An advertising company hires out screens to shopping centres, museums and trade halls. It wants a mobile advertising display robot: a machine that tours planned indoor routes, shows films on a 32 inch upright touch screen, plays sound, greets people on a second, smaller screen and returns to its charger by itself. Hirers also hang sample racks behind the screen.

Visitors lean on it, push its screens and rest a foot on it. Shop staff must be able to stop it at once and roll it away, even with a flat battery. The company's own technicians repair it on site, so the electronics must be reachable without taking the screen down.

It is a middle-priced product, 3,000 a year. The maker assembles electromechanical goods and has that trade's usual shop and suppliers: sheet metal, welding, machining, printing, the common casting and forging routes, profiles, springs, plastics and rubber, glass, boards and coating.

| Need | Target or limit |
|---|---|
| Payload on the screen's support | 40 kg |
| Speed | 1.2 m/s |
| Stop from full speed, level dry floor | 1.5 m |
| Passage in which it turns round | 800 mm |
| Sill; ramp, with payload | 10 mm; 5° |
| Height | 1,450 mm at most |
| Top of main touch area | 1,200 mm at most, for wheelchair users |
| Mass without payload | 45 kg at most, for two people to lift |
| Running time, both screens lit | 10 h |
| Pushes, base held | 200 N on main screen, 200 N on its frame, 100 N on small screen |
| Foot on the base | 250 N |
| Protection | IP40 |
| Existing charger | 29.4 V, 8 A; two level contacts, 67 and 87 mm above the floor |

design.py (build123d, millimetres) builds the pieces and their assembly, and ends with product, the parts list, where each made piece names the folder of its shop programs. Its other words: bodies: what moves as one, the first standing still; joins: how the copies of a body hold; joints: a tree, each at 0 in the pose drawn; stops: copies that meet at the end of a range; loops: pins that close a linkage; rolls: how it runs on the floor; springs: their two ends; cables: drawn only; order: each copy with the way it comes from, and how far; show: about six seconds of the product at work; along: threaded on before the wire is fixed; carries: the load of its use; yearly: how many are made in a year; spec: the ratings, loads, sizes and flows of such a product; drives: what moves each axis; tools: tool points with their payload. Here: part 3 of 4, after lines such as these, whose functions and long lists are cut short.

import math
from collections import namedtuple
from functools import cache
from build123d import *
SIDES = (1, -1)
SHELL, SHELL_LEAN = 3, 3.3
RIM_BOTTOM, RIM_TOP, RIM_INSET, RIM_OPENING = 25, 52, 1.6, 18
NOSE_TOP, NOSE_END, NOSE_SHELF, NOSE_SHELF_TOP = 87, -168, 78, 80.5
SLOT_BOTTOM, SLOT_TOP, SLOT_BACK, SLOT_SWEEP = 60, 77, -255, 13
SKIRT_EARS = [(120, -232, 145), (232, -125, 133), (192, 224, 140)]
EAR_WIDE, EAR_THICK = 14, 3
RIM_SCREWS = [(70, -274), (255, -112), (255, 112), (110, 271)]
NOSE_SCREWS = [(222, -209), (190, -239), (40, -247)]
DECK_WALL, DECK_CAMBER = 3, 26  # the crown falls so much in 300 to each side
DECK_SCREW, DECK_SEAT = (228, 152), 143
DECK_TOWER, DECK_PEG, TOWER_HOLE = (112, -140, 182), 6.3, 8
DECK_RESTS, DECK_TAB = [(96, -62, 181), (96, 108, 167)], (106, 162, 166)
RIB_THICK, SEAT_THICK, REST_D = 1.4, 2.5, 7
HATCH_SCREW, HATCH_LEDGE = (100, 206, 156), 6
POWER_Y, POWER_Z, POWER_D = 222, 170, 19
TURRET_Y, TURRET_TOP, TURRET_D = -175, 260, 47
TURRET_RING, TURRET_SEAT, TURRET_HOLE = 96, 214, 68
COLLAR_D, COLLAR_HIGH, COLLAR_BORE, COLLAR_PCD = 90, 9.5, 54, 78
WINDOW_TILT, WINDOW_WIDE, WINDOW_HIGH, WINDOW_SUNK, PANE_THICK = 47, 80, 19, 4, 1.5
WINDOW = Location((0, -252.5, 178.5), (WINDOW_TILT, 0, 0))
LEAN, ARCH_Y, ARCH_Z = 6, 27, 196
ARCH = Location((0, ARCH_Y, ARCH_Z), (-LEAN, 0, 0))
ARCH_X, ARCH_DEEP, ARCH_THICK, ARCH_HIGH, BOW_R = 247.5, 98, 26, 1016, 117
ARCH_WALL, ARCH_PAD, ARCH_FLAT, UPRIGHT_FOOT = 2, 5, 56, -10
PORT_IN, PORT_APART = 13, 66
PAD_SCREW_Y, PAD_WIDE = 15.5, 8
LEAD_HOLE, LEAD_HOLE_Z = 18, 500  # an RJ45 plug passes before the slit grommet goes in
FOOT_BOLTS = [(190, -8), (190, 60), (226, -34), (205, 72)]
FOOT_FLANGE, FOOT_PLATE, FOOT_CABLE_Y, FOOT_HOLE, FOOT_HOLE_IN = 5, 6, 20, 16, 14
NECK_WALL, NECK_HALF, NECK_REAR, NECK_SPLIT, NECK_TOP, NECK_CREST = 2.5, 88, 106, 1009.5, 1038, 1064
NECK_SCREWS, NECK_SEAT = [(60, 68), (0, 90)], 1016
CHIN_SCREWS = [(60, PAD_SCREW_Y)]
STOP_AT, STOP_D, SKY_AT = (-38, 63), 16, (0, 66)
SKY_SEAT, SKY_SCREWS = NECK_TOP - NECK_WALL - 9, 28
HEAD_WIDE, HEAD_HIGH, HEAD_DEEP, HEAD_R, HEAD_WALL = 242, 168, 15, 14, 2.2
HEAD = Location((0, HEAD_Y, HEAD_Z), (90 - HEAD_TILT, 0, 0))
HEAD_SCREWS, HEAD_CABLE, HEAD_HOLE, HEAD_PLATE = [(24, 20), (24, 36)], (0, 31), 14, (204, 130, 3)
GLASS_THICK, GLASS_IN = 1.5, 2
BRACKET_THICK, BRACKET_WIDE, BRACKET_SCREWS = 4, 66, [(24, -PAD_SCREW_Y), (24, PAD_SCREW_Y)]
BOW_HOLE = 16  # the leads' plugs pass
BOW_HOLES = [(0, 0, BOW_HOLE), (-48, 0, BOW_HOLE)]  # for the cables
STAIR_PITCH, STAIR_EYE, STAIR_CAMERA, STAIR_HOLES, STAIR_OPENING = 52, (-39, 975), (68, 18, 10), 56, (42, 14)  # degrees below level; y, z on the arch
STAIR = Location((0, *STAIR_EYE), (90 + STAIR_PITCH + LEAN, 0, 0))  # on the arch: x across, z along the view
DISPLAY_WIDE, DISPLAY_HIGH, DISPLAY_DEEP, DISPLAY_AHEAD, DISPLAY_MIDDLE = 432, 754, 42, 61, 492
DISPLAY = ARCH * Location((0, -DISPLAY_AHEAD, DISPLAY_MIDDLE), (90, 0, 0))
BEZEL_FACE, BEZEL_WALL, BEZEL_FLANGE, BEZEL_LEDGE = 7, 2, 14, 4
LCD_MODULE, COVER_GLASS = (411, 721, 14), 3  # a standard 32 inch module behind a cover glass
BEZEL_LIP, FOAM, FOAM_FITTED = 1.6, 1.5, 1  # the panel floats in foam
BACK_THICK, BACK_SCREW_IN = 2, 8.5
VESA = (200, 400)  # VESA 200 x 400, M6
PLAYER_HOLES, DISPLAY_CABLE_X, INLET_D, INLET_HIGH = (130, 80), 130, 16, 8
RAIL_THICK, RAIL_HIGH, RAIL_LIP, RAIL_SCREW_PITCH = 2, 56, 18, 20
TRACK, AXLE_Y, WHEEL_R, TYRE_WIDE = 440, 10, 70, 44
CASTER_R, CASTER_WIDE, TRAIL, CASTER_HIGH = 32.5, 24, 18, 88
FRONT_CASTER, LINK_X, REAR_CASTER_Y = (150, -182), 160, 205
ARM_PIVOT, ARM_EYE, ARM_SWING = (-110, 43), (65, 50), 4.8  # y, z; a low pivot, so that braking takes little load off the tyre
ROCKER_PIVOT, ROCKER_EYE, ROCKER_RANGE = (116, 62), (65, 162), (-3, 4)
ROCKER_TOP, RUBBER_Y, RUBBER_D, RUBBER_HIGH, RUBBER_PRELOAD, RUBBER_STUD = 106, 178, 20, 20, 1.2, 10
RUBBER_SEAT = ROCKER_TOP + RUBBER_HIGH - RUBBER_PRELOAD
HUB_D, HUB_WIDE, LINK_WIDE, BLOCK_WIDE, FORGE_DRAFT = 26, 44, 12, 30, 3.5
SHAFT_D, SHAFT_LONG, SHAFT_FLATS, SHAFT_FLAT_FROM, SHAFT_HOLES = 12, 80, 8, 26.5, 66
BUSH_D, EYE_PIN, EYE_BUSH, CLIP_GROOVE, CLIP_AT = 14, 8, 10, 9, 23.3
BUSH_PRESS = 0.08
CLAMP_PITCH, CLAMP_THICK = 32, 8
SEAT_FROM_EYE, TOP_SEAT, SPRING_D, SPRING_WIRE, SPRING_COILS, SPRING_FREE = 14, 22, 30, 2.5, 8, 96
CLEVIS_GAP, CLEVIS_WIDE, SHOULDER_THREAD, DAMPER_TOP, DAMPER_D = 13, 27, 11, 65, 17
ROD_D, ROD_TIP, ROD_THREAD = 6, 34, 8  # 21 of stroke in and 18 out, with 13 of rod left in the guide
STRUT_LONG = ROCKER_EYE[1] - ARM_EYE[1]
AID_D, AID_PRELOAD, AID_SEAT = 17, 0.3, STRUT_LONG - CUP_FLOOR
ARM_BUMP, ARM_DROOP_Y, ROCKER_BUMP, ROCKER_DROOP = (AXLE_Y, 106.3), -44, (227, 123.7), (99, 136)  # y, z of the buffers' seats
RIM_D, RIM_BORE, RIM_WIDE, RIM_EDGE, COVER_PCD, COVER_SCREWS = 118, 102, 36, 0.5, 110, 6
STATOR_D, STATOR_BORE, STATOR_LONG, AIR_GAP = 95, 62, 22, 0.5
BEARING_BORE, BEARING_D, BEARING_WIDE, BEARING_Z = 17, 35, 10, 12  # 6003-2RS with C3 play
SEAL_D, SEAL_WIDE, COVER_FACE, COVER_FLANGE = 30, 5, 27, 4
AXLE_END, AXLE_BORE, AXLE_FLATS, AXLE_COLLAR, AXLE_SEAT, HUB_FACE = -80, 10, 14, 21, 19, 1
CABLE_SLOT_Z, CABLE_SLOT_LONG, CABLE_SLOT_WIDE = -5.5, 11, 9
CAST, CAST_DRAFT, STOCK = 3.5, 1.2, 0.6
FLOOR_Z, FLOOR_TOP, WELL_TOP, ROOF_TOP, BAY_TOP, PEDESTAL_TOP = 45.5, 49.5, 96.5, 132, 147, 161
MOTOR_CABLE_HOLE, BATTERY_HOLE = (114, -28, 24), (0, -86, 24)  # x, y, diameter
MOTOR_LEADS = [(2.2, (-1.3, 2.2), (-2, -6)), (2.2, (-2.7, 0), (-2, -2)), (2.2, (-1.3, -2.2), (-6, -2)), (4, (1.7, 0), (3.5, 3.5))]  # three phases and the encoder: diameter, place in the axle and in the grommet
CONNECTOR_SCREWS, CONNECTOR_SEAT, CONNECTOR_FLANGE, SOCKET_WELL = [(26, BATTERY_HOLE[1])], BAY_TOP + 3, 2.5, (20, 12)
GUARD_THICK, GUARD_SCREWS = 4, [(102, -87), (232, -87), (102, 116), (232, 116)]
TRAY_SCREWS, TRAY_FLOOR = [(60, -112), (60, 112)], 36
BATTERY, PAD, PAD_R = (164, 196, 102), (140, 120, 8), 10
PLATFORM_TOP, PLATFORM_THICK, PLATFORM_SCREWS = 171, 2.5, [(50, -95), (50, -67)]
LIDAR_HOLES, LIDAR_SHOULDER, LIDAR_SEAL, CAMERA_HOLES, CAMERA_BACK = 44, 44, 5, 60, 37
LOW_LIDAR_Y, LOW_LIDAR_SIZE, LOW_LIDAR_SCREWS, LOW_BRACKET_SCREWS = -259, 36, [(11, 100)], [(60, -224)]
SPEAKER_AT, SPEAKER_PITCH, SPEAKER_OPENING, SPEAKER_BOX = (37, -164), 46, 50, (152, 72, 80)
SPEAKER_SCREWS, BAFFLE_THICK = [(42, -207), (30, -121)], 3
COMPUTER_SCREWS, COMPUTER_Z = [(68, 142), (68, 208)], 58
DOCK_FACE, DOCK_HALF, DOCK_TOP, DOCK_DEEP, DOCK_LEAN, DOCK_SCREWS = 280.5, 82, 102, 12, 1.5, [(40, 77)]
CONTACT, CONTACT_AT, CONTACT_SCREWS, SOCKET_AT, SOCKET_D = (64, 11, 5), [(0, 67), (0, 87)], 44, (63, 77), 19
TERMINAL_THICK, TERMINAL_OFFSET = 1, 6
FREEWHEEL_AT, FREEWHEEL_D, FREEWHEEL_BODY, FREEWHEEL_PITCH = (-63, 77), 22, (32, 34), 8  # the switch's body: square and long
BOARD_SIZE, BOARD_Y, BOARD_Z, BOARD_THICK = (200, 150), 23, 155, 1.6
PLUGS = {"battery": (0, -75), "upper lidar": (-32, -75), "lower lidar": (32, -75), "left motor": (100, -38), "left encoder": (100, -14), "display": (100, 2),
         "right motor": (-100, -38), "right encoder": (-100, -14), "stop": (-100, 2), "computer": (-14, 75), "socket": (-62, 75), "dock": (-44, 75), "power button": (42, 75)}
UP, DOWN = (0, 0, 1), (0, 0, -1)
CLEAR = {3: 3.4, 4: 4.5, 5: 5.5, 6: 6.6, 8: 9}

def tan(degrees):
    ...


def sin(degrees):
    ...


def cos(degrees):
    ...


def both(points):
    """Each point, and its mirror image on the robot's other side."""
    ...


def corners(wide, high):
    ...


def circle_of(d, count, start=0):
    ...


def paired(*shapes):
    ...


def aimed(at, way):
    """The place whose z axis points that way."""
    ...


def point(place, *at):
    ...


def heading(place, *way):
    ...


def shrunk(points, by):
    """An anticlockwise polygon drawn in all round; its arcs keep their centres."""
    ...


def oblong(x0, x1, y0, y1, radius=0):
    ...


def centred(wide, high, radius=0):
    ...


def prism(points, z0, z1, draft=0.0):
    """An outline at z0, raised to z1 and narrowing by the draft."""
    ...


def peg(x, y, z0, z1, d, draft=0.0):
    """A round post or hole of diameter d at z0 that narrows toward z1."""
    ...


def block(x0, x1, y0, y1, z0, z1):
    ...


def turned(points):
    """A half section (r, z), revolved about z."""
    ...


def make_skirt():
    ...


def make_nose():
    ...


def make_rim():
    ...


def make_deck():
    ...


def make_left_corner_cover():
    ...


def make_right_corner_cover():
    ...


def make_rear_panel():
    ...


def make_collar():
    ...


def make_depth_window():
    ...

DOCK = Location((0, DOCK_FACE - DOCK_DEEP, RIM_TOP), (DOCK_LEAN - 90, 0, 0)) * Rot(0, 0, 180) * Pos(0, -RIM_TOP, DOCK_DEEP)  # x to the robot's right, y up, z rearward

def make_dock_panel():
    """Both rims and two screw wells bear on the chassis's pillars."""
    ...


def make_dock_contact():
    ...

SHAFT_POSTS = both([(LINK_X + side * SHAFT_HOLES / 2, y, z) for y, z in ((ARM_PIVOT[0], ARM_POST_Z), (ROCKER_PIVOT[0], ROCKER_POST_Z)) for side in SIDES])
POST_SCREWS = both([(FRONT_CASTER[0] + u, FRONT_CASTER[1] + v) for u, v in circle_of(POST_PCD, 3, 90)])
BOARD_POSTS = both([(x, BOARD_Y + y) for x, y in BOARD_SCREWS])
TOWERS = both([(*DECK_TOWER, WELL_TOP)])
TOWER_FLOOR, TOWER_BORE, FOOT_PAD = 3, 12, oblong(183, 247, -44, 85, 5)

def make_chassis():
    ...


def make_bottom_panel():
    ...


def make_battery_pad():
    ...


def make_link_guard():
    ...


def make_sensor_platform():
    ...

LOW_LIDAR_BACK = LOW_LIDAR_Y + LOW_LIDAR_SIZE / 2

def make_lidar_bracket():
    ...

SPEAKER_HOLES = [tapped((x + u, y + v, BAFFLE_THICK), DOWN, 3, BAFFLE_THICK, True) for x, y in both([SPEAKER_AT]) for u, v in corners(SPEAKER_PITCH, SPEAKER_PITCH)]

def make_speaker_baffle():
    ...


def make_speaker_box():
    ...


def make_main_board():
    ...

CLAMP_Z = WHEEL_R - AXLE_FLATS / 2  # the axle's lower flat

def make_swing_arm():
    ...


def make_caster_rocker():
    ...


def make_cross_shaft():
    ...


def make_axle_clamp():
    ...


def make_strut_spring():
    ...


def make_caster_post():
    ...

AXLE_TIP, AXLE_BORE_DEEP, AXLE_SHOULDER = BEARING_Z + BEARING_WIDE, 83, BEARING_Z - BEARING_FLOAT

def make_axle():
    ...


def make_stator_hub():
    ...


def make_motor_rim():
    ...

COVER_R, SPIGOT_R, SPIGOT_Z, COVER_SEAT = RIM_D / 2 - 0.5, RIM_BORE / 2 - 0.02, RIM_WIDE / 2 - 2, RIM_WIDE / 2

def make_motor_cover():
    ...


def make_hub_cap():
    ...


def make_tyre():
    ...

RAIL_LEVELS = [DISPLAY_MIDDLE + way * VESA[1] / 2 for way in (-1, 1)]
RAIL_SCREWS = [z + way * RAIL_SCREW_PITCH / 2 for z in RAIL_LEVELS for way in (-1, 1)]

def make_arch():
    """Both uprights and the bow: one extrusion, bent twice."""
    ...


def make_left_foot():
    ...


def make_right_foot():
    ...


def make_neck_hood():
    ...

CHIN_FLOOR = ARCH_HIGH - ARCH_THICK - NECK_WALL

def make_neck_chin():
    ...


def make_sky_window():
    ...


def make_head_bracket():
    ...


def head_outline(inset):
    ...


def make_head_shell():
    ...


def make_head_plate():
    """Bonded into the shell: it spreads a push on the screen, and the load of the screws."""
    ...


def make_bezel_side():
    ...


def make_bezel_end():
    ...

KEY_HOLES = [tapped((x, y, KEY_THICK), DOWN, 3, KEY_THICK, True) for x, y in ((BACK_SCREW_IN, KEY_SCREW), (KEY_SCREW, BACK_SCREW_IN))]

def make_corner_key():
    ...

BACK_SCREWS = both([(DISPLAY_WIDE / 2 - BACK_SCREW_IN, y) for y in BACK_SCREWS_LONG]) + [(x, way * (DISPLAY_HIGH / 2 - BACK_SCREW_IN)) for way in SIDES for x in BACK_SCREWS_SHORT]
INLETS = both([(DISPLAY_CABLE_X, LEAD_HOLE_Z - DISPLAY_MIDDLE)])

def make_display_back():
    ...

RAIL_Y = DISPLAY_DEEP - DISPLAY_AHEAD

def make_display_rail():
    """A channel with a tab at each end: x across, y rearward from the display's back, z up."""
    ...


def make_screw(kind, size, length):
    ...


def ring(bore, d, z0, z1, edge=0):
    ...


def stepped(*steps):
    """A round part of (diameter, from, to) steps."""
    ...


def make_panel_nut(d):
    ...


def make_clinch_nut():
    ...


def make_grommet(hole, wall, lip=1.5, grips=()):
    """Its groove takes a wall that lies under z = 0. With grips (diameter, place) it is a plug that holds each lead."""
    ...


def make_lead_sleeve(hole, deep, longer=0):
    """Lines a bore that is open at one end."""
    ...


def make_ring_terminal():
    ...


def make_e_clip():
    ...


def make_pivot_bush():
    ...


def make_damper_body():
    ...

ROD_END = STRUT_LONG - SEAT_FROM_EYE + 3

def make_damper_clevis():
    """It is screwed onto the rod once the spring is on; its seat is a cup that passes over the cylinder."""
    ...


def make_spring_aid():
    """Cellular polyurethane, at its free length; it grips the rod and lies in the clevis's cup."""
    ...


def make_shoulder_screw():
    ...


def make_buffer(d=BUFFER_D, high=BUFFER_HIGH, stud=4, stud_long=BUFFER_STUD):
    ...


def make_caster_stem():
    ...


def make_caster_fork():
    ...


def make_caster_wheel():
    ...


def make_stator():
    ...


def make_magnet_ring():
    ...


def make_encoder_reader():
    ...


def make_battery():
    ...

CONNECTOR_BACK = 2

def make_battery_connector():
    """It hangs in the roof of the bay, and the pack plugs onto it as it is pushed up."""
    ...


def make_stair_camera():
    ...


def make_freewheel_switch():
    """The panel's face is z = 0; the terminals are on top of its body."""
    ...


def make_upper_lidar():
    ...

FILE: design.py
def make_lower_lidar():
    size = LOW_LIDAR_SIZE
    with BuildPart() as lidar:
        add([prism(centred(size, size, 4), NOSE_SHELF + 1, 112), prism(centred(size - 1, size - 1, 11), NOSE_SHELF + 1, SLOT_BOTTOM + 1.5, 4)])
        add([aimed((x, size / 2, z), (0, -1, 0)) * peg(0, 0, 0, 7, 3) for x, z in both(LOW_LIDAR_SCREWS)], mode=Mode.SUBTRACT)
    return lidar.part


def make_depth_camera():
    with BuildPart() as camera:
        add(prism(centred(90, 25, 11), -CAMERA_BACK, 25 - CAMERA_BACK))
        add([peg(x, 0, 24 - CAMERA_BACK, 25 - CAMERA_BACK, 8) for x in (-22, 0, 22)], mode=Mode.SUBTRACT)
        add([peg(side * CAMERA_HOLES / 2, 0, -CAMERA_BACK, 7 - CAMERA_BACK, 3) for side in SIDES], mode=Mode.SUBTRACT)
    return camera.part


def make_speaker():
    with BuildPart() as speaker:
        add([prism(centred(55, 55, 5), 0, 2), turned([(0, 2), (25, 2), (15, 15), (18, 15), (18, 28), (0, 28)])])
        add([turned([(0, 0), (23, 0), (8, 10), (0, 8)]), *[peg(x, y, 0, 2, CLEAR[3]) for x, y in corners(SPEAKER_PITCH, SPEAKER_PITCH)]], mode=Mode.SUBTRACT)
    return speaker.part


def make_computer():
    (x, front), (_, rear) = COMPUTER_SCREWS
    with BuildPart() as computer:
        add([prism(oblong(-x - 7, x + 7, front - 10, rear + 10, 4), 0, 3), prism(oblong(-60, 60, front - 10, rear + 10, 4), 3, 26)])
        add([block(u - 1, u + 1, front + 18, rear + 6, 26, 36) for u in range(-54, 55, 9)])
        add([peg(u, v, 0, 3, CLEAR[4]) for u, v in both(COMPUTER_SCREWS)], mode=Mode.SUBTRACT)
    return computer.part


def make_stop_button():
    with BuildPart() as button:
        add([turned([(0, 0), (10, 0), (10, 3), (12, 3), (12, 19, 2.5), (0, 19)]), peg(0, 0, -12, 0, STOP_D), peg(0, 0, -24, -12, STOP_D - 1)])
    return button.part


def make_sky_camera():
    with BuildPart() as camera:
        add([prism(centred(SKY_SCREWS + 7, 22, 3), -2, 0), peg(0, 0, 0, 10, 14)])
        add([peg(side * SKY_SCREWS / 2, 0, -2, 0, 3.2) for side in SIDES], mode=Mode.SUBTRACT)
    return camera.part


def make_head_screen():
    with BuildPart() as screen:
        add(Solid.extrude(head_outline(GLASS_IN), (0, 0, -GLASS_THICK)))
        add(prism(centred(226, 146, 4), -GLASS_THICK, -5.5))
        add(prism(centred(217, 136, 1), -0.15, 0), mode=Mode.SUBTRACT)
    return screen.part


PANEL_FACE = -BEZEL_LIP - FOAM_FITTED


def panel_glass(grow=0):
    return prism(shrunk(centred(DISPLAY_WIDE, DISPLAY_HIGH), BEZEL_WALL + FOAM_FITTED - grow), PANEL_FACE + grow, PANEL_FACE - COVER_GLASS - grow)


PANEL_BACK = PANEL_FACE - COVER_GLASS - LCD_MODULE[2]


def make_display_panel():
    """The touch glass is cut to fill the bezel's groove; the module is bonded behind it."""
    with BuildPart() as panel:
        add([panel_glass(), prism(centred(*LCD_MODULE[:2]), PANEL_FACE - COVER_GLASS, PANEL_BACK)])
    return panel.part


def make_panel_foam():
    """Tape folded round the glass's edge, at its free thickness."""
    with BuildPart() as foam:
        add(panel_glass(FOAM))
        add([panel_glass(), prism(shrunk(centred(DISPLAY_WIDE, DISPLAY_HIGH), BEZEL_FACE - 0.3), 1, -DISPLAY_DEEP)], mode=Mode.SUBTRACT)
    return foam.part


def make_display_inlet():
    with BuildPart() as inlet:
        add(stepped((INLET_D + 4, 0, 2), (12, 2, INLET_HIGH), (INLET_D, -12, 0)))
        add(peg(0, 0, INLET_HIGH - 3, INLET_HIGH, 9), mode=Mode.SUBTRACT)
    return inlet.part


def make_player():
    wide, high = PLAYER_HOLES
    with BuildPart() as player:
        add([prism(centred(wide + 10, high + 10, 3), 0, 1.6), block(-20, 20, -20, 20, 1.6, 10), *paired(block(wide / 2 - 12, wide / 2 + 5, -2, 18, 1.6, 11))])
        add([peg(x, y, 0, 2, 3.2) for x, y in corners(wide, high)], mode=Mode.SUBTRACT)
    return player.part


# ---------------------------------------------------------------- Where the copies stand: the left one first

def up(*at):
    return Location(at)


def down(*at):
    return Location(at, (180, 0, 0))


NAMES = ("left", "right")
MOTORS = [Plane((side * TRACK / 2, AXLE_Y, WHEEL_R), x_dir=(0, side, 0), z_dir=(side, 0, 0)).location for side in SIDES]
MOTOR_ENDS = [motor * end for motor in MOTORS for end in (down(0, 0, 0), up(0, 0, 0))]  # inner, outer
LINKS = [up(side * LINK_X, 0, 0) for side in SIDES]
PIVOTS = [Plane((side * LINK_X, *at), x_dir=(0, 1, 0), z_dir=(1, 0, 0)).location for side in SIDES for at in (ARM_PIVOT, ROCKER_PIVOT)]
PIVOT_ENDS = [pivot * end for pivot in PIVOTS for end in (up(0, 0, 0), down(0, 0, 0))]
EYES = [aimed((side * LINK_X, *at), (side * way, 0, 0)) for side in SIDES for at, way in ((ARM_EYE, 1), (ROCKER_EYE, -1))]
STRUTS = [Location((side * LINK_X, *ARM_EYE), (0, 0, 90 + 90 * side)) for side in SIDES]
CASTERS = [place for side in SIDES for place in (Location((side * FRONT_CASTER[0], FRONT_CASTER[1], 0), (0, 0, 180)), up(side * LINK_X, REAR_CASTER_Y, 0))]
GUARDS = [up(0, 0, FLOOR_Z - GUARD_THICK), Location((0, 0, FLOOR_Z), (0, 180, 0))]
UPRIGHTS = [ARCH * Location((side * ARCH_X, 0, 0), (0, 0, 90 - 90 * side)) for side in SIDES]
BEZEL_SIDES = [DISPLAY * Plane((-side * DISPLAY_WIDE / 2, 0, 0), x_dir=(side, 0, 0), z_dir=(0, -side, 0)).location for side in SIDES]
BEZEL_ENDS = [DISPLAY * Plane((0, -way * DISPLAY_HIGH / 2, 0), x_dir=(0, way, 0), z_dir=(way, 0, 0)).location for way in SIDES]
BACK = DISPLAY * up(0, 0, -DISPLAY_DEEP)
KEYS = [BACK * Location((-x * DISPLAY_WIDE / 2, -y * DISPLAY_HIGH / 2, BACK_THICK + BEZEL_LEDGE), (0, 0, 90 * k)) for k, (x, y) in enumerate(((1, 1), (-1, 1), (-1, -1), (1, -1)))]
INLET_PLACES = [BACK * down(x, y, 0) for x, y in INLETS]
CABLE_SLOTS = [motor * Plane((0, AXLE_COLLAR / 2, CABLE_SLOT_Z), x_dir=UP, z_dir=(0, 1, 0)).location for motor in MOTORS]
MOTOR_GROMMETS = [Location((side * MOTOR_CABLE_HOLE[0], MOTOR_CABLE_HOLE[1], ROOF_TOP + 3), (0, 0, 45 - 45 * side)) for side in SIDES]
STAIR_SEAT = ARCH * STAIR * up(0, 0, -NECK_WALL)
FREEWHEEL = DOCK * up(*FREEWHEEL_AT, 0)
TERMINALS = [DOCK * Location((x, y, 0), (0, 180, 0)) for x, y in CONTACT_AT]
BAFFLE_TOP, STANDOFF = FLOOR_TOP + BAFFLE_THICK, 8

# Screws by their job: standard, size, length, and each one's place
SCREWS = {
    "Motor cover screw, thread lock": ("ISO7380", 3, 10, [end * up(x, y, COVER_SEAT + COVER_FLANGE) for end in MOTOR_ENDS for x, y in circle_of(COVER_PCD, COVER_SCREWS)]),
    "Cross shaft screw, thread lock": ("ISO4762", 5, 20, [down(x, y, z - SHAFT_FLATS) for x, y, z in SHAFT_POSTS]),
    "Axle clamp screw, thread lock": ("ISO4762", 5, 20, [down(x, y, CLAMP_Z - CLAMP_THICK) for x, y in both([(LINK_X, AXLE_Y + way * CLAMP_PITCH / 2) for way in SIDES])]),
    "Caster post screw, thread lock": ("ISO7380", 4, 12, [down(x, y, CASTER_HIGH) for x, y in POST_SCREWS]),
    "Guard screw, thread lock": ("ISO7380", 4, 10, [down(x, y, FLOOR_Z - GUARD_THICK) for x, y in both(GUARD_SCREWS)]),
    "Bottom panel screw, thread lock": ("ISO7380", 4, 10, [down(x, y, FLOOR_Z - 3) for x, y in both(TRAY_SCREWS)]),
    "Speaker screw": ("ISO7380", 3, 6, [up(*hole.at[:2], BAFFLE_TOP + 2) for hole in SPEAKER_HOLES]),
    "Speaker box screw": ("ISO7380", 4, 10, [up(x, y, BAFFLE_TOP + 2.5) for x, y in both(SPEAKER_SCREWS)]),
    "Lower lidar screw": ("ISO7380", 3, 8, [aimed((x, LOW_LIDAR_BACK + PLATFORM_THICK, z), (0, 1, 0)) for x, z in both(LOW_LIDAR_SCREWS)]),
    "Battery connector screw": ("ISO7380", 3, 8, [up(x, y, CONNECTOR_SEAT + CONNECTOR_FLANGE) for x, y in both(CONNECTOR_SCREWS)]),
    "Lidar bracket screw": ("ISO7380", 4, 8, [up(x, y, FLOOR_TOP + PLATFORM_THICK) for x, y in both(LOW_BRACKET_SCREWS)]),
    "Upper lidar screw": ("ISO7380", 3, 8, [down(x, TURRET_Y + y, PLATFORM_TOP - PLATFORM_THICK) for x, y in corners(LIDAR_HOLES, LIDAR_HOLES)]),
    "Depth camera screw": ("ISO7380", 3, 8, [WINDOW * down(side * CAMERA_HOLES / 2, 0, -CAMERA_BACK - PLATFORM_THICK) for side in SIDES]),
    "Platform screw": ("ISO7380", 4, 10, [up(x, y, PLATFORM_TOP) for x, y in both(PLATFORM_SCREWS)]),
    "Board screw": ("ISO7380", 3, 8, [up(x, y, BOARD_Z + BOARD_THICK) for x, y in BOARD_POSTS]),

    "Computer screw": ("ISO7380", 4, 10, [up(x, y, COMPUTER_Z + 3) for x, y in both(COMPUTER_SCREWS)]),
    "Contact screw": ("ISO7380", 3, 8, [DOCK * down(x + side * CONTACT_SCREWS / 2, y, -SHELL) for x, y in CONTACT_AT for side in SIDES]),
    "Terminal screw": ("ISO7380", 3, 6, [terminal * up(0, 0, TERMINAL_THICK) for terminal in TERMINALS]),
    "Dock panel screw": ("ISO7380", 4, 10, [DOCK * up(x, y, SEAT_THICK - DOCK_DEEP) for x, y in both(DOCK_SCREWS)]),
    "Rim screw": ("ISO7380", 4, 8, [up(x, y, RIM_TOP) for x, y in both(RIM_SCREWS)]),
    "Nose screw": ("TAPPING", 3.5, 16, [down(x, y, FLOOR_Z) for x, y in both(NOSE_SCREWS)]),
    "Skirt screw": ("ISO7380", 4, 10, [up(x, y, z + EAR_THICK) for x, y, z in both(SKIRT_EARS)]),
    "Deck screw": ("ISO7380", 4, 10, [up(x, y, z + SEAT_THICK) for x, y, z in both([DECK_TAB])]),
    "Corner cover screw": ("ISO7380", 4, 10, [up(x, y, DECK_SEAT + SEAT_THICK) for x, y in both([DECK_SCREW])]),
    "Rear panel screw": ("ISO7380", 4, 10, [up(x, y, z + SEAT_THICK) for x, y, z in both([HATCH_SCREW])]),
    "Collar screw": ("TAPPING", 2.9, 9.5, [down(x, TURRET_Y + y, TURRET_SEAT - DECK_WALL) for x, y in circle_of(COLLAR_PCD, 3, 270)]),
    "Upright screw, thread lock": ("ISO4762", 8, 25, [upright * down(-PORT_IN, way * PORT_APART / 2, UPRIGHT_FOOT - FOOT_PLATE) for upright in UPRIGHTS for way in SIDES]),
    "Foot screw, thread lock": ("ISO7380", 6, 16, [up(x, y, PEDESTAL_TOP + FOOT_FLANGE) for x, y in both(FOOT_BOLTS)]),
    "Head bracket screw, thread lock": ("ISO7380", 4, 10, [ARCH * up(x, y, ARCH_HIGH + BRACKET_THICK) for x, y in both(BRACKET_SCREWS)]),
    "Head screw": ("ISO7380", 4, 10, [HEAD * up(x, y, HEAD_WALL + HEAD_PLATE[2] - HEAD_DEEP) for x, y in both(HEAD_SCREWS)]),
    "Chin screw": ("ISO7380", 4, 8, [ARCH * down(x, y, CHIN_FLOOR) for x, y in both(CHIN_SCREWS)]),
    "Stair camera screw": ("ISO7380", 3, 8, [STAIR_SEAT * up(side * STAIR_HOLES / 2, 0, NECK_WALL) for side in SIDES]),
    "Neck screw": ("TAPPING", 2.9, 9.5, [ARCH * down(x, y, NECK_SEAT - NECK_WALL) for x, y in both(NECK_SCREWS)]),
    "Sky camera screw": ("TAPPING", 2.9, 9.5, [ARCH * down(SKY_AT[0] + side * SKY_SCREWS / 2, SKY_AT[1], SKY_SEAT - 2) for side in SIDES]),
    "Rail screw, thread lock": ("ISO7380", 5, 8, [ARCH * aimed((side * (ARCH_X - ARCH_THICK - RAIL_THICK), PAD_SCREW_Y, z), (-side, 0, 0)) for side in SIDES for z in RAIL_SCREWS]),
    "Corner key screw": ("ISO10642", 3, 8, [key * down(*hole.at[:2], -BEZEL_LEDGE) for key in KEYS for hole in KEY_HOLES]),
    "Player screw": ("ISO7380", 3, 6, [BACK * up(x, y, STANDOFF + 1.6) for x, y in corners(*PLAYER_HOLES)]),
    "Display back screw": ("ISO7380", 3, 6, [BACK * down(x, y, 0) for x, y in BACK_SCREWS]),
    "Display screw, thread lock": ("ISO7380", 6, 10, [BACK * down(x, y, -RAIL_THICK) for x, y in corners(*VESA)]),
}


def screws(job):
    *kind, places = SCREWS[job]
    return [place * make_screw(*kind) for place in places]


def each(places, piece):
    return [place * piece for place in places]


if __name__ == "__main__":
    assembly = Compound(children=[
        Location() * make_chassis(),  # Chassis-1
        Location() * make_bottom_panel(),  # Bottom panel-1
        up(0, 0, TRAY_FLOOR) * make_battery(),  # Battery-1
        up(0, 24, TRAY_FLOOR + BATTERY[2]) * make_battery_pad(),  # Battery pad-1
        up(*BATTERY_HOLE[:2], CONNECTOR_SEAT) * make_battery_connector(),  # Battery connector-1
        *each(MOTOR_GROMMETS, make_grommet(MOTOR_CABLE_HOLE[2] - 0.5, CAST + 3, grips=[(d, at) for d, _, at in MOTOR_LEADS])),  # Motor grommet
        *each(GUARDS, make_link_guard()),  # Link guard
        *each(LINKS, make_swing_arm()),  # Swing arm
        *each(LINKS, make_caster_rocker()),  # Caster rocker
        *each(PIVOTS, make_cross_shaft()),  # Cross shaft
        *each([end * up(0, 0, HUB_WIDE / 2) for end in PIVOT_ENDS], make_pivot_bush()),  # Pivot bush
        *each([end * up(0, 0, CLIP_AT + 0.02) for end in PIVOT_ENDS], make_e_clip()),  # E-clip
        *each(EYES, ring(EYE_PIN + 0.04, EYE_BUSH + BUSH_PRESS, -LINK_WIDE / 2, LINK_WIDE / 2)),  # Eye bush
        *each(STRUTS, make_damper_body()),  # Damper body
        *each(STRUTS, stepped((ROD_D, ROD_TIP, ROD_END))),  # Damper rod
        *each([strut * Location((0, 0, STRUT_LONG), (0, 180, 0)) for strut in STRUTS], make_damper_clevis()),  # Damper clevis
        *each([strut * up(0, 0, SEAT_FROM_EYE) for strut in STRUTS], make_strut_spring()),  # Strut spring
        *each([strut * down(0, 0, AID_SEAT) for strut in STRUTS], make_spring_aid()),  # Spring aid
        *each([eye * up(0, 0, CLEVIS_WIDE / 2) for eye in EYES], make_shoulder_screw()),  # Shoulder screw
        *each([down(x, y, z) for x, y, z in both([(LINK_X, *ARM_BUMP), (LINK_X, *ROCKER_BUMP)])], make_buffer()),  # Bump buffer
        *each([place for side in SIDES for place in (up(side * LINK_X, ARM_DROOP_Y, FLOOR_Z), aimed((side * LINK_X, *ROCKER_DROOP), (0, 1, 0)))], make_buffer()),  # Droop buffer
        *each([down(side * LINK_X, RUBBER_Y, RUBBER_SEAT) for side in SIDES], make_buffer(RUBBER_D, RUBBER_HIGH, 6, RUBBER_STUD)),  # Rocker spring
        *each([up(x, y, CASTER_HIGH) for x, y in both([FRONT_CASTER])], make_caster_post()),  # Caster post
        *each(CASTERS, make_caster_stem()),  # Caster stem
        *each(CASTERS, make_caster_fork()),  # Caster fork
        *each([caster * aimed((0, TRAIL, CASTER_R), (1, 0, 0)) for caster in CASTERS], make_caster_wheel()),  # Caster wheel
        *each([link * up(0, AXLE_Y, CLAMP_Z - CLAMP_THICK) for link in LINKS], make_axle_clamp()),  # Axle clamp
        *each(MOTORS, make_axle()),  # Axle
        *each(CABLE_SLOTS, make_lead_sleeve(CABLE_SLOT_WIDE, 5, CABLE_SLOT_LONG - CABLE_SLOT_WIDE)),  # Slot sleeve
        *each([motor * down(0, 0, AXLE_END) for motor in MOTORS], make_lead_sleeve(AXLE_BORE, 10)),  # Axle sleeve
        *each(MOTORS, make_stator_hub()),  # Stator hub
        *each(MOTORS, make_stator()),  # Stator
        *each([motor * Rot(0, 0, 55) for motor in MOTORS], make_encoder_reader()),  # Encoder reader
        *each(MOTORS, make_motor_rim()),  # Motor rim
        *each(MOTORS, make_magnet_ring()),  # Magnet ring
        *each(MOTORS, make_tyre()),  # Tyre
        *each(MOTOR_ENDS, make_motor_cover()),  # Motor cover
        *each([end * up(0, 0, BEARING_Z) for end in MOTOR_ENDS], ring(BEARING_BORE, 22.8, 0, BEARING_WIDE, 0.3)),  # Bearing inner ring
        *each([end * up(0, 0, BEARING_Z) for end in MOTOR_ENDS], ring(23, BEARING_D, 0, BEARING_WIDE, 0.3)),  # Bearing outer ring
        *each(MOTOR_ENDS[::2], ring(BEARING_D + 1, 42, BEARING_Z - 2, BEARING_Z)),  # Encoder ring
        *each(MOTOR_ENDS[::2], ring(BEARING_BORE, SEAL_D + 0.2, AXLE_TIP + 0.2, AXLE_TIP + 0.2 + SEAL_WIDE)),  # Shaft seal
        *each(MOTORS, make_hub_cap()),  # Hub cap
        up(0, 0, FLOOR_TOP) * make_speaker_baffle(),  # Speaker baffle-1
        *each([up(x, y, BAFFLE_TOP) for x, y in both([SPEAKER_AT])], make_speaker()),  # Speaker
        up(0, 0, BAFFLE_TOP) * make_speaker_box(),  # Speaker box-1
        Location() * make_lidar_bracket(),  # Lidar bracket-1
        up(0, LOW_LIDAR_Y, 0) * make_lower_lidar(),  # Lower lidar-1
        Location() * make_sensor_platform(),  # Sensor platform-1
        up(0, TURRET_Y, PLATFORM_TOP) * make_upper_lidar(),  # Upper lidar-1
        up(0, TURRET_Y, PLATFORM_TOP + LIDAR_SHOULDER) * ring(TURRET_D + 2, COLLAR_BORE + 6, 0, LIDAR_SEAL),  # Lidar seal-1
        WINDOW * make_depth_camera(),  # Depth camera-1
        up(0, BOARD_Y, BOARD_Z) * make_main_board(),  # Main board-1
        up(0, 0, COMPUTER_Z) * make_computer(),  # Navigation computer-1
        DOCK * make_dock_panel(),  # Dock panel-1
        *each([DOCK * up(x, y, 0) for x, y in CONTACT_AT], make_dock_contact()),  # Dock contact
        *each(TERMINALS, make_ring_terminal()),  # Ring terminal
        DOCK * up(*SOCKET_AT, 0) * stepped((SOCKET_D + 3, 0, 3), (SOCKET_D, -14, 0)),  # Charge socket-1
        DOCK * up(*SOCKET_AT, -SHELL - 3) * make_panel_nut(SOCKET_D),  # Socket nut-1
        FREEWHEEL * make_freewheel_switch(),  # Freewheel switch-1
        FREEWHEEL * make_panel_nut(FREEWHEEL_D),  # Freewheel switch nut-1
        Location() * make_rim(),  # Rim-1
        Location() * make_nose(),  # Nose-1
        Location() * make_skirt(),  # Skirt-1
        Location() * make_deck(),  # Deck-1
        *each([up(x, y, z) for x, y, z, _ in TOWERS], make_grommet(TOWER_HOLE, TOWER_FLOOR)),  # Deck grommet
        Location() * make_left_corner_cover(),  # Left corner cover-1
        Location() * make_right_corner_cover(),  # Right corner cover-1
        up(0, TURRET_Y, TURRET_SEAT) * make_collar(),  # Collar-1
        WINDOW * up(0, 0, -WINDOW_SUNK) * make_depth_window(),  # Depth window-1
        Location() * make_rear_panel(),  # Rear panel-1
        up(0, POWER_Y, POWER_Z) * stepped((22, 0, 2), (16, 2, 3.5), (POWER_D, -22, 0)),  # Power button-1
        up(0, POWER_Y, POWER_Z - 5.5) * make_panel_nut(POWER_D),  # Power button nut-1
        Location() * make_left_foot(),  # Left foot-1
        Location() * make_right_foot(),  # Right foot-1
        *each([upright * up(-FOOT_HOLE_IN, 0, UPRIGHT_FOOT) for upright in UPRIGHTS], make_grommet(FOOT_HOLE, FOOT_PLATE, 1)),  # Foot grommet
        ARCH * make_arch(),  # Arch-1
        *each([upright * aimed((-ARCH_THICK, 0, LEAD_HOLE_Z), (-1, 0, 0)) for upright in UPRIGHTS], make_grommet(LEAD_HOLE, ARCH_WALL, 1)),  # Upright grommet
        *each([ARCH * up(x, y, ARCH_HIGH) for x, y, _ in BOW_HOLES] + [ARCH * down(0, 0, ARCH_HIGH - ARCH_THICK)], make_grommet(BOW_HOLE, ARCH_WALL)),  # Bow grommet
        ARCH * make_head_bracket(),  # Head bracket-1
        HEAD * up(*HEAD_CABLE, -HEAD_DEEP) * make_grommet(HEAD_HOLE, BRACKET_THICK),  # Head grommet-1
        HEAD * make_head_shell(),  # Head shell-1
        HEAD * up(0, 0, HEAD_WALL - HEAD_DEEP) * make_head_plate(),  # Head plate-1
        HEAD * make_head_screen(),  # Head screen-1
        ARCH * make_neck_hood(),  # Neck hood-1
        ARCH * make_neck_chin(),  # Neck chin-1
        STAIR_SEAT * make_stair_camera(),  # Stair camera-1
        ARCH * up(*STOP_AT, NECK_TOP) * make_stop_button(),  # Emergency stop button-1
        ARCH * up(*STOP_AT, NECK_TOP - NECK_WALL - 3) * make_panel_nut(STOP_D),  # Stop button nut-1
        ARCH * up(*SKY_AT, SKY_SEAT) * make_sky_camera(),  # Sky camera-1
        ARCH * up(*SKY_AT, NECK_TOP + 0.5) * make_sky_window(),  # Sky window-1
        *each([ARCH * up(0, RAIL_Y, z) for z in RAIL_LEVELS], make_display_rail()),  # Display rail
        DISPLAY * make_display_panel(),  # Display panel-1
        DISPLAY * make_panel_foam(),  # Panel foam-1
        *each(BEZEL_SIDES, make_bezel_side()),  # Bezel side
        *each(BEZEL_ENDS, make_bezel_end()),  # Bezel end
        *each(KEYS, make_corner_key()),  # Corner key
        BACK * make_display_back(),  # Display back-1
        INLET_PLACES[0] * make_display_inlet(),  # Display power inlet-1
        INLET_PLACES[1] * make_display_inlet(),  # Display network socket-1
        *each([inlet * up(0, 0, -BACK_THICK - 3) for inlet in INLET_PLACES], make_panel_nut(INLET_D)),  # Inlet nut
        *each([BACK * up(x, y, BACK_THICK) for x, y in corners(*VESA)], make_clinch_nut()),  # Clinch nut
        *each([BACK * up(x, y, 0) for x, y in corners(*PLAYER_HOLES)], ring(3, 4.2, 0, STANDOFF)),  # Standoff
        BACK * up(0, 0, STANDOFF) * make_player(),  # Display player-1
        *screws("Motor cover screw, thread lock"),  # Motor cover screw, thread lock
        *screws("Cross shaft screw, thread lock"),  # Cross shaft screw, thread lock
        *screws("Axle clamp screw, thread lock"),  # Axle clamp screw, thread lock
        *screws("Caster post screw, thread lock"),  # Caster post screw, thread lock
        *screws("Guard screw, thread lock"),  # Guard screw, thread lock
        *screws("Bottom panel screw, thread lock"),  # Bottom panel screw, thread lock
        *screws("Speaker screw"),  # Speaker screw
        *screws("Speaker box screw"),  # Speaker box screw
        *screws("Lower lidar screw"),  # Lower lidar screw
        *screws("Battery connector screw"),  # Battery connector screw
        *screws("Lidar bracket screw"),  # Lidar bracket screw
        *screws("Upper lidar screw"),  # Upper lidar screw
        *screws("Depth camera screw"),  # Depth camera screw
        *screws("Platform screw"),  # Platform screw
        *screws("Board screw"),  # Board screw
        *screws("Computer screw"),  # Computer screw
        *screws("Contact screw"),  # Contact screw
        *screws("Terminal screw"),  # Terminal screw
        *screws("Dock panel screw"),  # Dock panel screw
        *screws("Rim screw"),  # Rim screw
        *screws("Nose screw"),  # Nose screw
        *screws("Skirt screw"),  # Skirt screw
        *screws("Deck screw"),  # Deck screw
        *screws("Corner cover screw"),  # Corner cover screw
        *screws("Rear panel screw"),  # Rear panel screw
        *screws("Collar screw"),  # Collar screw
        *screws("Upright screw, thread lock"),  # Upright screw, thread lock
        *screws("Foot screw, thread lock"),  # Foot screw, thread lock
        *screws("Head bracket screw, thread lock"),  # Head bracket screw, thread lock
        *screws("Head screw"),  # Head screw
        *screws("Chin screw"),  # Chin screw
        *screws("Stair camera screw"),  # Stair camera screw
        *screws("Neck screw"),  # Neck screw
        *screws("Sky camera screw"),  # Sky camera screw
        *screws("Rail screw, thread lock"),  # Rail screw, thread lock
        *screws("Corner key screw"),  # Corner key screw
        *screws("Player screw"),  # Player screw
        *screws("Display back screw"),  # Display back screw
        *screws("Display screw, thread lock"),  # Display screw, thread lock
    ])


# ---------------------------------------------------------------- Cables

def cable(d, route, finish="black rubber"):
    """A cable along straight runs, with bends of 3.2 diameters. A corner is a point of the frame, or (body, point)."""
    stations = [at if isinstance(at[0], str) else ("frame", at) for at in route]
    points = [Vector(*at) for _, at in stations]
    ways = [(b - a).normalized() for a, b in zip(points, points[1:])]
    through = [(stations[0][0], points[0], ways[0])]
    for (body, _), at, before, after in zip(stations[1:], points[1:], ways, ways[1:]):
        lead = 3.2 * d * tan(before.get_angle(after) / 2)
        through += [(body, at - before * lead, before), (body, at + after * lead, after)] if lead > 0.3 else [(body, at, after)]
    through.append((stations[-1][0], points[-1], ways[-1]))
    return {"d": d, "finish": finish, "through": [[body, [round(v, 2) for v in at], [round(v, 3) for v in way]] for body, at, way in through]}


PLUG_Z = BOARD_Z + BOARD_THICK + 3.5


def plug(name, shift=0):
    """Where a cable leaves its plug at the board's edge."""
    x, y = PLUGS[name]
    return (x - math.copysign(6, x), BOARD_Y + y + shift, PLUG_Z) if abs(x) == BOARD_SIZE[0] / 2 else (x + shift, BOARD_Y + y - math.copysign(7, y), PLUG_Z)


def computer_port(x):
    return [(x, COMPUTER_SCREWS[0][1] + 4, COMPUTER_Z + 26), (x, COMPUTER_SCREWS[0][1] + 4, ROOF_TOP + 7)]


def battery_cable(way, finish):
    end = plug("battery", -3.6 * way)
    return cable(3.6, [(end[0], BATTERY_HOLE[1] + CONNECTOR_BACK, PLUG_Z), end], finish)


def phase_plug(k, n):
    return plug(f"{NAMES[k]} motor", 3.5 * (1 - n))


def to_freewheel(k, n, back):
    """Along the battery bay and down to a terminal of the freewheel switch: one core comes from the motor, and one goes back to the board."""
    side, (square, long), z = SIDES[k], FREEWHEEL_BODY, ROOF_TOP + 18 - 4 * n
    lane, turn = side * (MOTOR_CABLE_HOLE[0] - 2 - 5 * back), 140 - 5 * back
    end = point(FREEWHEEL, side * FREEWHEEL_PITCH * (back - 1.5), square / 2, -DOCK_DEEP - long * (1 + n) / 3)
    inward = [(end[0], turn + 8, z)] if side > 0 else [(side * (80 - 5 * back), turn + 8, z), (side * (80 - 5 * back), 172 - 5 * back, z), (end[0], 180 - 5 * back, z)]
    return [(lane, BOARD_Y - 18, z), (lane, turn, z), *inward, (end[0], 205, z), (*end[:2], end[2] + 28 - 6 * n), end]


def motor_cables(k, n):
    """From the stator or the encoder through the hollow axle, and in a slack loop up through the roof. It is threaded from outside and then soldered, so no plug passes the bore.
    Two of the three phases reach the board by way of the freewheel switch."""
    side, arm, (x, y, _), (d, (u, v), (dx, dy)) = SIDES[k], f"{NAMES[k]} arm", MOTOR_CABLE_HOLE, MOTOR_LEADS[n]
    reach, level = (STATOR_BORE / 2, CABLE_SLOT_Z - v) if n < 3 else (13.7, -4.3)
    inside = [(arm, point(MOTORS[k], side * u, *at)) for at in ((reach, level), (v, level), (v, AXLE_END - 26 + dx))]
    route, at = inside + [(side * (x + dx), y - 12 + dy, WHEEL_R + 6 - v), (side * (x + dx), y + dy, ROOF_TOP - 22)], (side * (x + dx), y + dy)
    if n < 2:
        out, back, end = to_freewheel(k, n, 0), to_freewheel(k, n, 1), phase_plug(k, n)
        return [cable(d, [*route, (*at, out[0][2]), *out]), cable(d, [end, (back[0][0], *end[1:]), *back])]
    end = phase_plug(k, n) if n < 3 else plug(f"{NAMES[k]} encoder")
    return [cable(d, [*route, (*at, PLUG_Z), *[(side * x, end[1], PLUG_Z)] * (n == 3), end])]


def up_the_arch(side, y, top):
    """Through a foot's doorway and up the channel of its upright."""
    x = side * (ARCH_X - PORT_IN)
    return [(side * 170, FOOT_CABLE_Y + y + 2, PEDESTAL_TOP + 5), (x, FOOT_CABLE_Y + y + 3.5, PEDESTAL_TOP + 5), point(ARCH, x, y, top)]


def to_display(side):
    """Out of the upright, to a socket on the display's back."""
    x, y = side * DISPLAY_CABLE_X, RAIL_Y + INLET_HIGH - 3
    return up_the_arch(side, 2, LEAD_HOLE_Z) + [point(ARCH, x, 2, LEAD_HOLE_Z), point(ARCH, x, y, LEAD_HOLE_Z)]


def over_the_bow(side, y, x):
    """On round the bow's corner to the hole at x."""
    centre, r = (ARCH_X - BOW_R, ARCH_HIGH - BOW_R), BOW_R - PORT_IN
    corner = [point(ARCH, side * (centre[0] + r * cos(a)), y, centre[1] + r * sin(a)) for a in (20, 45, 70)]
    return up_the_arch(side, y, centre[1]) + corner + [point(ARCH, side * centre[0], y, ARCH_HIGH - PORT_IN), point(ARCH, x, y / 2, ARCH_HIGH - 19)]


def from_computer(side, x, lane):
    return computer_port(side * x) + [(side * (110 + lane), 122, ROOF_TOP + 7), (side * (110 + lane), FOOT_CABLE_Y - 6 + lane, ROOF_TOP + 7)]


def speaker_cable(side, lane):
    x, y = SPEAKER_AT
    top = BAFFLE_TOP + SPEAKER_BOX[2]
    return cable(2.5, [(side * x, y, BAFFLE_TOP + 28), (side * x, y, top - 36), (side * 2, y, top - 22), (side * 2, y, top + 10), (lane, -124, BAY_TOP + 4), (lane, 116, BAY_TOP + 4),
                       *computer_port(lane + 12)[::-1]])


def dock_cable(k):
    x, y, z = point(TERMINALS[k], -TERMINAL_OFFSET, 0, 10)
    start = plug("dock", 8 * k - 4)
    return cable(3, [start, (start[0], 125, PLUG_Z), (x, 232 + 8 * k, 118), (x, 232 + 8 * k, z), (x, y, z)], ("black rubber", "red rubber")[k])


# Supply rails
#   battery   25.2 V (23 to 29.4), 40 Ah, 30 A fuse in the pack -> blind-mate connector -> main board, plug "battery", 20 A fuse
#   drive     25.2 V, 10 A mean, held to 15 A by the controller, behind the stop relay -> both three-phase bridges; the controller reads it, closes the relay only
#             once it is precharged, and finds a welded contact by it
#   display   25.2 V, 3 A, own fuse -> inlet on the display's back -> display player, which feeds the panel
#   12 V      3 A converter -> navigation computer, and through the stop button the relay coils and the gate drivers
#   5 V       3 A converter -> lidars, encoders;  3.3 V, 0.2 A regulator -> motion controller, inertial sensor, CAN
#   charge    29.4 V, 8 A from the dock contacts or the socket, through an ideal diode each and a 12 A fuse; the charger's plug bridges the socket's third pole
#             to ground, and the controller keeps the drives off while it does
# Loads and inputs
#   left, right motor      bridge A, B, plugs "left motor", "right motor": three single PTFE cores of 1.5 mm2, 2.2 across, 5 A rated, 15 A peak
#   left, right brake      a relay each, whose closed-at-rest contacts short the windings at a stop, at switch-off and when the supply fails; there is no holding brake
#   freewheel switch       four poles, 20 A, on the dock panel: by hand and with no supply it opens two phases of each motor, so that a stopped, switched-off or flat robot rolls
#                          freely. While it is open the motors cannot drive; the controller finds no current in them, and says so on the head screen
#   left, right encoder    timer inputs of the motion controller, plugs "left encoder", "right encoder": 7 x 0.14 mm2, 4 across
#   emergency stop         two closed contacts, each read by the controller, plug "stop": one feeds the stop relay's coil, the other the gate drivers and both brake relays
#   power button           momentary, plug "power button": it starts both converters, and the controller holds them on until the wheels stand and the computer has shut down
#   upper, lower lidar     5 V and a serial port each, plugs "upper lidar", "lower lidar"
#   stair camera           USB, up the left upright; it sees a stair's edge, and what lies under the lower lidar's plane
#   navigation computer    12 V and CAN, plug "computer"; it serves the three cameras and the head screen (USB), the player (Ethernet) and both speakers
# The arch's six leads are drawn in on the bench, small plug first, before its feet and slit grommets go on.
CABLES = [  # the plugs on the leads and the ties along them are left out
    battery_cable(1, "red rubber"), battery_cable(-1, "black rubber"),
    *[lead for k in (0, 1) for n in range(len(MOTOR_LEADS)) for lead in motor_cables(k, n)],
    cable(3, [(0, TURRET_Y, PLATFORM_TOP), (0, TURRET_Y, PLUG_Z - 3), (PLUGS["upper lidar"][0], -120, PLUG_Z), plug("upper lidar")]),
    cable(3, [(0, LOW_LIDAR_Y, 112), (0, LOW_LIDAR_Y, 126), (20, -216, 126), (26, -204, 148), (PLUGS["lower lidar"][0], -120, PLUG_Z), plug("lower lidar")]),
    cable(4, [point(WINDOW, 45, 0, 12 - CAMERA_BACK), point(WINDOW, 66, 0, 12 - CAMERA_BACK), (66, -180, BAY_TOP + 4), (66, 116, BAY_TOP + 4), *computer_port(46)[::-1]]),
    speaker_cable(1, -62), speaker_cable(-1, -68),
    cable(5, [plug("computer"), (PLUGS["computer"][0], COMPUTER_SCREWS[0][1] + 4, PLUG_Z), computer_port(PLUGS["computer"][0])[0]]),
    cable(3, [plug("power button"), (PLUGS["power button"][0], 125, PLUG_Z), (20, 205, 124), (0, POWER_Y, 124), (0, POWER_Y, POWER_Z - 22)]),
    dock_cable(0), dock_cable(1),
    cable(5, [plug("socket"), (PLUGS["socket"][0], 138, PLUG_Z), (-SOCKET_AT[0], 168, 122), (-SOCKET_AT[0], 234, 120), (-SOCKET_AT[0], 234, SOCKET_AT[1]), point(DOCK, *SOCKET_AT, -14)]),
    cable(4, [plug("display"), (135, FOOT_CABLE_Y + 1.5, PLUG_Z), *to_display(1)]),
    cable(4, [*from_computer(-1, 28, 4), *to_display(-1)]),
    *[cable(3, [point(BACK, x - math.copysign(INLET_D / 2, x), y, 10), point(BACK, math.copysign(PLAYER_HOLES[0] / 2 + 5, x), y, STANDOFF + 6)]) for x, y in INLETS],
    cable(3, [point(BACK, 0, y, z) for y, z in ((20, STANDOFF + 3), (90, STANDOFF + 3), (90, DISPLAY_DEEP + PANEL_BACK))]),
    cable(4, [*from_computer(1, 10, 0), *over_the_bow(1, -5, 0), point(ARCH, 0, -1, ARCH_HIGH + 4), point(HEAD, *HEAD_CABLE, -5.5)]),
    cable(3, [*from_computer(1, 56, 5), *over_the_bow(1, 5.5, 0)[:-1], point(ARCH, 2, 5, ARCH_HIGH - 17), point(ARCH, 0, -3, CHIN_FLOOR - 9), point(STAIR_SEAT, 0, -5, -STAIR_CAMERA[2])]),
    cable(3.5, [plug("stop"), (-130, FOOT_CABLE_Y + 3, PLUG_Z + 1), *over_the_bow(-1, 5, BOW_HOLES[1][0] - 2), point(ARCH, BOW_HOLES[1][0] - 2, 2.5, ARCH_HIGH + 9), point(ARCH, STOP_AT[0] - 1.5, STOP_AT[1] - 7.4, ARCH_HIGH + 6)]),
    cable(3, [*from_computer(-1, 38, -2), *over_the_bow(-1, -5, BOW_HOLES[1][0] + 2), point(ARCH, BOW_HOLES[1][0] + 2, -2.5, ARCH_HIGH + 10), point(ARCH, -36, 30, ARCH_HIGH + 10), point(ARCH, -4, SKY_AT[1] - 11, SKY_SEAT - 1)]),
]


# ---------------------------------------------------------------- The product

def made(name, material, finish, **more):
    return {name: {"folder": name.lower().replace(" ", "_"), "material": material, "finish": finish, **more}}


def bought(name, what, finish=None, grams=None, **more):
    return {name: {"bought": what, **({"finish": finish} if finish else {}), **({"grams": grams} if grams else {}), **more}}


def copies(name, *numbers):
    return [f"{name}-{n}" for n in numbers or range(1, len(SCREWS[name][3]) + 1)]


def put(names, way=None, travel=40):
    return {"put": [names] if isinstance(names, str) else names, **({"from": [round(v, 4) for v in way], "travel": travel} if way else {})}


def drive_in(job, *numbers, well=2):
    """Screws that all come from the side of their heads."""
    _, _, length, places = SCREWS[job]
    return put(copies(job, *numbers), heading(places[numbers[0] - 1 if numbers else 0], *UP), length + well)


def group(name, steps, way=None, travel=40, **path):
    return [{"group": name, "steps": steps}, put("@" + name, way, travel) | path]

def motor_steps(k):
    n, out, inward = k + 1, (SIDES[k], 0, 0), (-SIDES[k], 0, 0)
    cover = lambda end, way: [put(f"Motor cover-{end}"), put([f"Bearing outer ring-{end}", f"Bearing inner ring-{end}"], way, 15)]
    cover_screws = lambda end: drive_in("Motor cover screw, thread lock", *range((end - 1) * COVER_SCREWS + 1, end * COVER_SCREWS + 1))
    return [put(f"Axle-{n}"), put(f"Slot sleeve-{n}", UP, 10), put(f"Stator hub-{n}", out), put(f"Stator-{n}", inward, 110), put(f"Encoder reader-{n}", inward, 100),
            # The rotor comes with its inner cover on: that bearing runs on the axle and centres the magnets before they reach the stator
            *group(f"{NAMES[k]} rotor", [put(f"Motor rim-{n}"), put(f"Magnet ring-{n}", out), put(f"Tyre-{n}", out, 50),
                                         *group(f"{NAMES[k]} inner cover", [*cover(2 * n - 1, out), put(f"Encoder ring-{n}", out, 10), put(f"Shaft seal-{n}", inward, 10)], inward, 20),
                                         cover_screws(2 * n - 1)], inward, 105),
            *group(f"{NAMES[k]} outer cover", cover(2 * n, inward), out, 20), cover_screws(2 * n), put(f"Hub cap-{n}", out, 10), put(f"Axle sleeve-{n}", inward, 15)]


def link_steps(link, n):
    return [put(link), put(f"Pivot bush-{2 * n - 1}", (1, 0, 0), 15), put(f"Pivot bush-{2 * n}", (-1, 0, 0), 15), put(f"Eye bush-{n}", (1, 0, 0), 15),
            put(f"Cross shaft-{n}", (1, 0, 0), 70), put(copies("E-clip", 2 * n - 1, 2 * n), (0, -1, 0), 20)]


def caster_parts(n):
    return [f"Caster stem-{n}", f"Caster fork-{n}", f"Caster wheel-{n}"]


def running_gear_steps(k):
    n, name, out = k + 1, NAMES[k], (SIDES[k], 0, 0)
    return [put(copies("Bump buffer", 2 * n - 1, 2 * n), DOWN, 90), put(f"Rocker spring-{n}", DOWN, 90), put(f"Motor grommet-{n}", UP, 15),
            *group(f"{name} rocker", [*link_steps(f"Caster rocker-{n}", 2 * n), put(f"Droop buffer-{2 * n}", (0, 1, 0), 10), put(caster_parts(2 * n), DOWN, 25)], DOWN, 140),
            drive_in("Cross shaft screw, thread lock", 4 * n - 1, 4 * n),
            *group(f"{name} strut", [put([f"Damper body-{n}", f"Damper rod-{n}"]), put(f"Spring aid-{n}", UP, 45), put(f"Strut spring-{n}", UP, 90), put(f"Damper clevis-{n}", UP, 20)], DOWN, 140), put(f"Shoulder screw-{2 * n}", (-SIDES[k], 0, 0), 35),
            *group(f"{name} arm", link_steps(f"Swing arm-{n}", 2 * n - 1), DOWN, 50), drive_in("Cross shaft screw, thread lock", 4 * n - 3, 4 * n - 2), put(f"Shoulder screw-{2 * n - 1}", out, 35),
            *group(f"{name} front caster", [put(f"Caster post-{n}"), put(caster_parts(2 * n - 1), DOWN, 25)], DOWN, 80), drive_in("Caster post screw, thread lock", 3 * n - 2, 3 * n - 1, 3 * n),
            *group(f"{name} wheel", motor_steps(k), DOWN, 110), put(f"Axle clamp-{n}", DOWN), drive_in("Axle clamp screw, thread lock", 2 * n - 1, 2 * n),
            *group(f"{name} guard", [put(f"Link guard-{n}"), put(f"Droop buffer-{2 * n - 1}", UP, 10)], DOWN, 60), drive_in("Guard screw, thread lock", *range(4 * n - 3, 4 * n + 1))]


ALONG, AHEAD, BEHIND = heading(ARCH, *UP), heading(DISPLAY, *UP), heading(DISPLAY, *DOWN)
REARWARD, FORWARD = heading(DOCK, *UP), heading(DOCK, *DOWN)
ORDER = [
    put("Chassis-1"), put("Battery connector-1", UP, 30), drive_in("Battery connector screw"), put(copies("Deck grommet", 1, 2), UP, 10),
    *running_gear_steps(0), *running_gear_steps(1), put("Rim-1", UP, 200), drive_in("Rim screw"),
    *group("speakers", [put("Speaker baffle-1"), put(copies("Speaker", 1, 2), UP), drive_in("Speaker screw")], UP, 110), put("Speaker box-1", UP, 110), drive_in("Speaker box screw"),
    *group("lower lidar", [put("Lidar bracket-1"), put("Lower lidar-1", (0, -1, 0)), drive_in("Lower lidar screw")], UP, 100), drive_in("Lidar bracket screw"),
    put("Main board-1", UP), drive_in("Board screw"), put("Navigation computer-1", UP, 110), drive_in("Computer screw"),
    *group("sensors", [put("Sensor platform-1"), put("Upper lidar-1", UP), drive_in("Upper lidar screw"), put("Depth camera-1", heading(WINDOW, *UP)), drive_in("Depth camera screw")], UP, 50),
    drive_in("Platform screw"), put("Lidar seal-1", UP, 50),
    *group("dock", [put("Dock panel-1"), put(copies("Dock contact", 1, 2), REARWARD, 10), drive_in("Contact screw"), put(copies("Ring terminal", 1, 2), FORWARD, 15), drive_in("Terminal screw"),
                    put("Charge socket-1", REARWARD, 20), put("Socket nut-1", FORWARD, 40), put("Freewheel switch-1", FORWARD, 25), put("Freewheel switch nut-1", REARWARD, 12)], REARWARD, 70),
    drive_in("Dock panel screw", well=12), put("Nose-1", (0, -1, 0), 140), drive_in("Nose screw"),
    *group("arch", [put("Arch-1"), put("Upright grommet-1", (-1, 0, 0), 10), put("Upright grommet-2", (1, 0, 0), 10), put(copies("Bow grommet", 1, 2), ALONG, 15), put("Bow grommet-3", heading(ARCH, *DOWN), 15),
                    *[step for n, name in enumerate(NAMES, 1) for step in group(f"{name} foot", [put(f"{name.title()} foot-1"), put(f"Foot grommet-{n}", ALONG, 15)], heading(ARCH, *DOWN), 20)],
                    drive_in("Upright screw, thread lock")], UP, 40), drive_in("Foot screw, thread lock", well=50),
    {"put": ["Skirt-1"], "path": [[0, 0, 130], [0, 1050 * tan(LEAN), 1050]]}, drive_in("Skirt screw"),
    # For service the covers come off from above in the reverse order: six screws, and the deck lifts and slides forward between the uprights
    *group("deck", [put("Deck-1"), put("Collar-1", UP, 20), drive_in("Collar screw"), put("Depth window-1", heading(WINDOW, *UP), 10)], path=[[0, 0, 125], [0, -600, 0]]), drive_in("Deck screw", well=20),
    {"put": ["Left corner cover-1", "Right corner cover-1"], "path": [[0, 0, 4], [0, 70 * tan(LEAN), 70]]}, drive_in("Corner cover screw", well=20),
    *group("rear panel", [put("Rear panel-1"), put("Power button-1", UP), put("Power button nut-1", DOWN)], UP, 60), drive_in("Rear panel screw", well=20),
    put("Head bracket-1", ALONG), drive_in("Head bracket screw, thread lock"), put("Head grommet-1", heading(HEAD, *UP), 10),
    *group("chin", [put("Neck chin-1"), put("Stair camera-1", ALONG, 45), drive_in("Stair camera screw")], heading(ARCH, *DOWN), 50), drive_in("Chin screw"),
    *group("hood", [put("Neck hood-1"), put("Emergency stop button-1", ALONG), put("Stop button nut-1", heading(ARCH, *DOWN)), put("Sky camera-1", heading(ARCH, *DOWN)), drive_in("Sky camera screw"),
                    put("Sky window-1", ALONG, 10)], ALONG, 60), drive_in("Neck screw", well=50),
    put("Head shell-1", heading(HEAD, *UP)), put("Head plate-1", heading(HEAD, *UP), 20), drive_in("Head screw"), put("Head screen-1", heading(HEAD, *UP), 20),
    put(copies("Display rail", 1, 2), BEHIND, 90), drive_in("Rail screw, thread lock", 1, 2, 3, 4), drive_in("Rail screw, thread lock", 5, 6, 7, 8),
    *group("display", [put("Display panel-1"), {"put": ["Panel foam-1"], "in_place": "wound"},
                       *[put(f"{name}-{n}", heading(place, -1, 0, 0), 20) for name, places in (("Bezel side", BEZEL_SIDES), ("Bezel end", BEZEL_ENDS)) for n, place in enumerate(places, 1)],
                       *[{"put": [f"Corner key-{n}"], "path": [list(heading(key, 16, 16, 0)), list(heading(key, 0, 0, -20))]} for n, key in enumerate(KEYS, 1)], drive_in("Corner key screw"),
                       *group("display back", [put("Display back-1"), put(copies("Clinch nut", 1, 2, 3, 4), AHEAD, 10), put(copies("Standoff", 1, 2, 3, 4), BEHIND, 12), put("Display player-1", AHEAD, 10),
                                               drive_in("Player screw"), put(["Display power inlet-1", "Display network socket-1"], BEHIND, 15),
                                               put(copies("Inlet nut", 1, 2), AHEAD, 15)], BEHIND, 30), drive_in("Display back screw")], AHEAD, 80), drive_in("Display screw, thread lock"),
    *group("battery", [put("Bottom panel-1"), put("Battery-1", UP), put("Battery pad-1", UP, 10)], DOWN, 130), drive_in("Bottom panel screw, thread lock"),
]

BODIES, JOINTS, JOINS, STOPS = {"frame": ["Chassis-1"]}, [], [], []
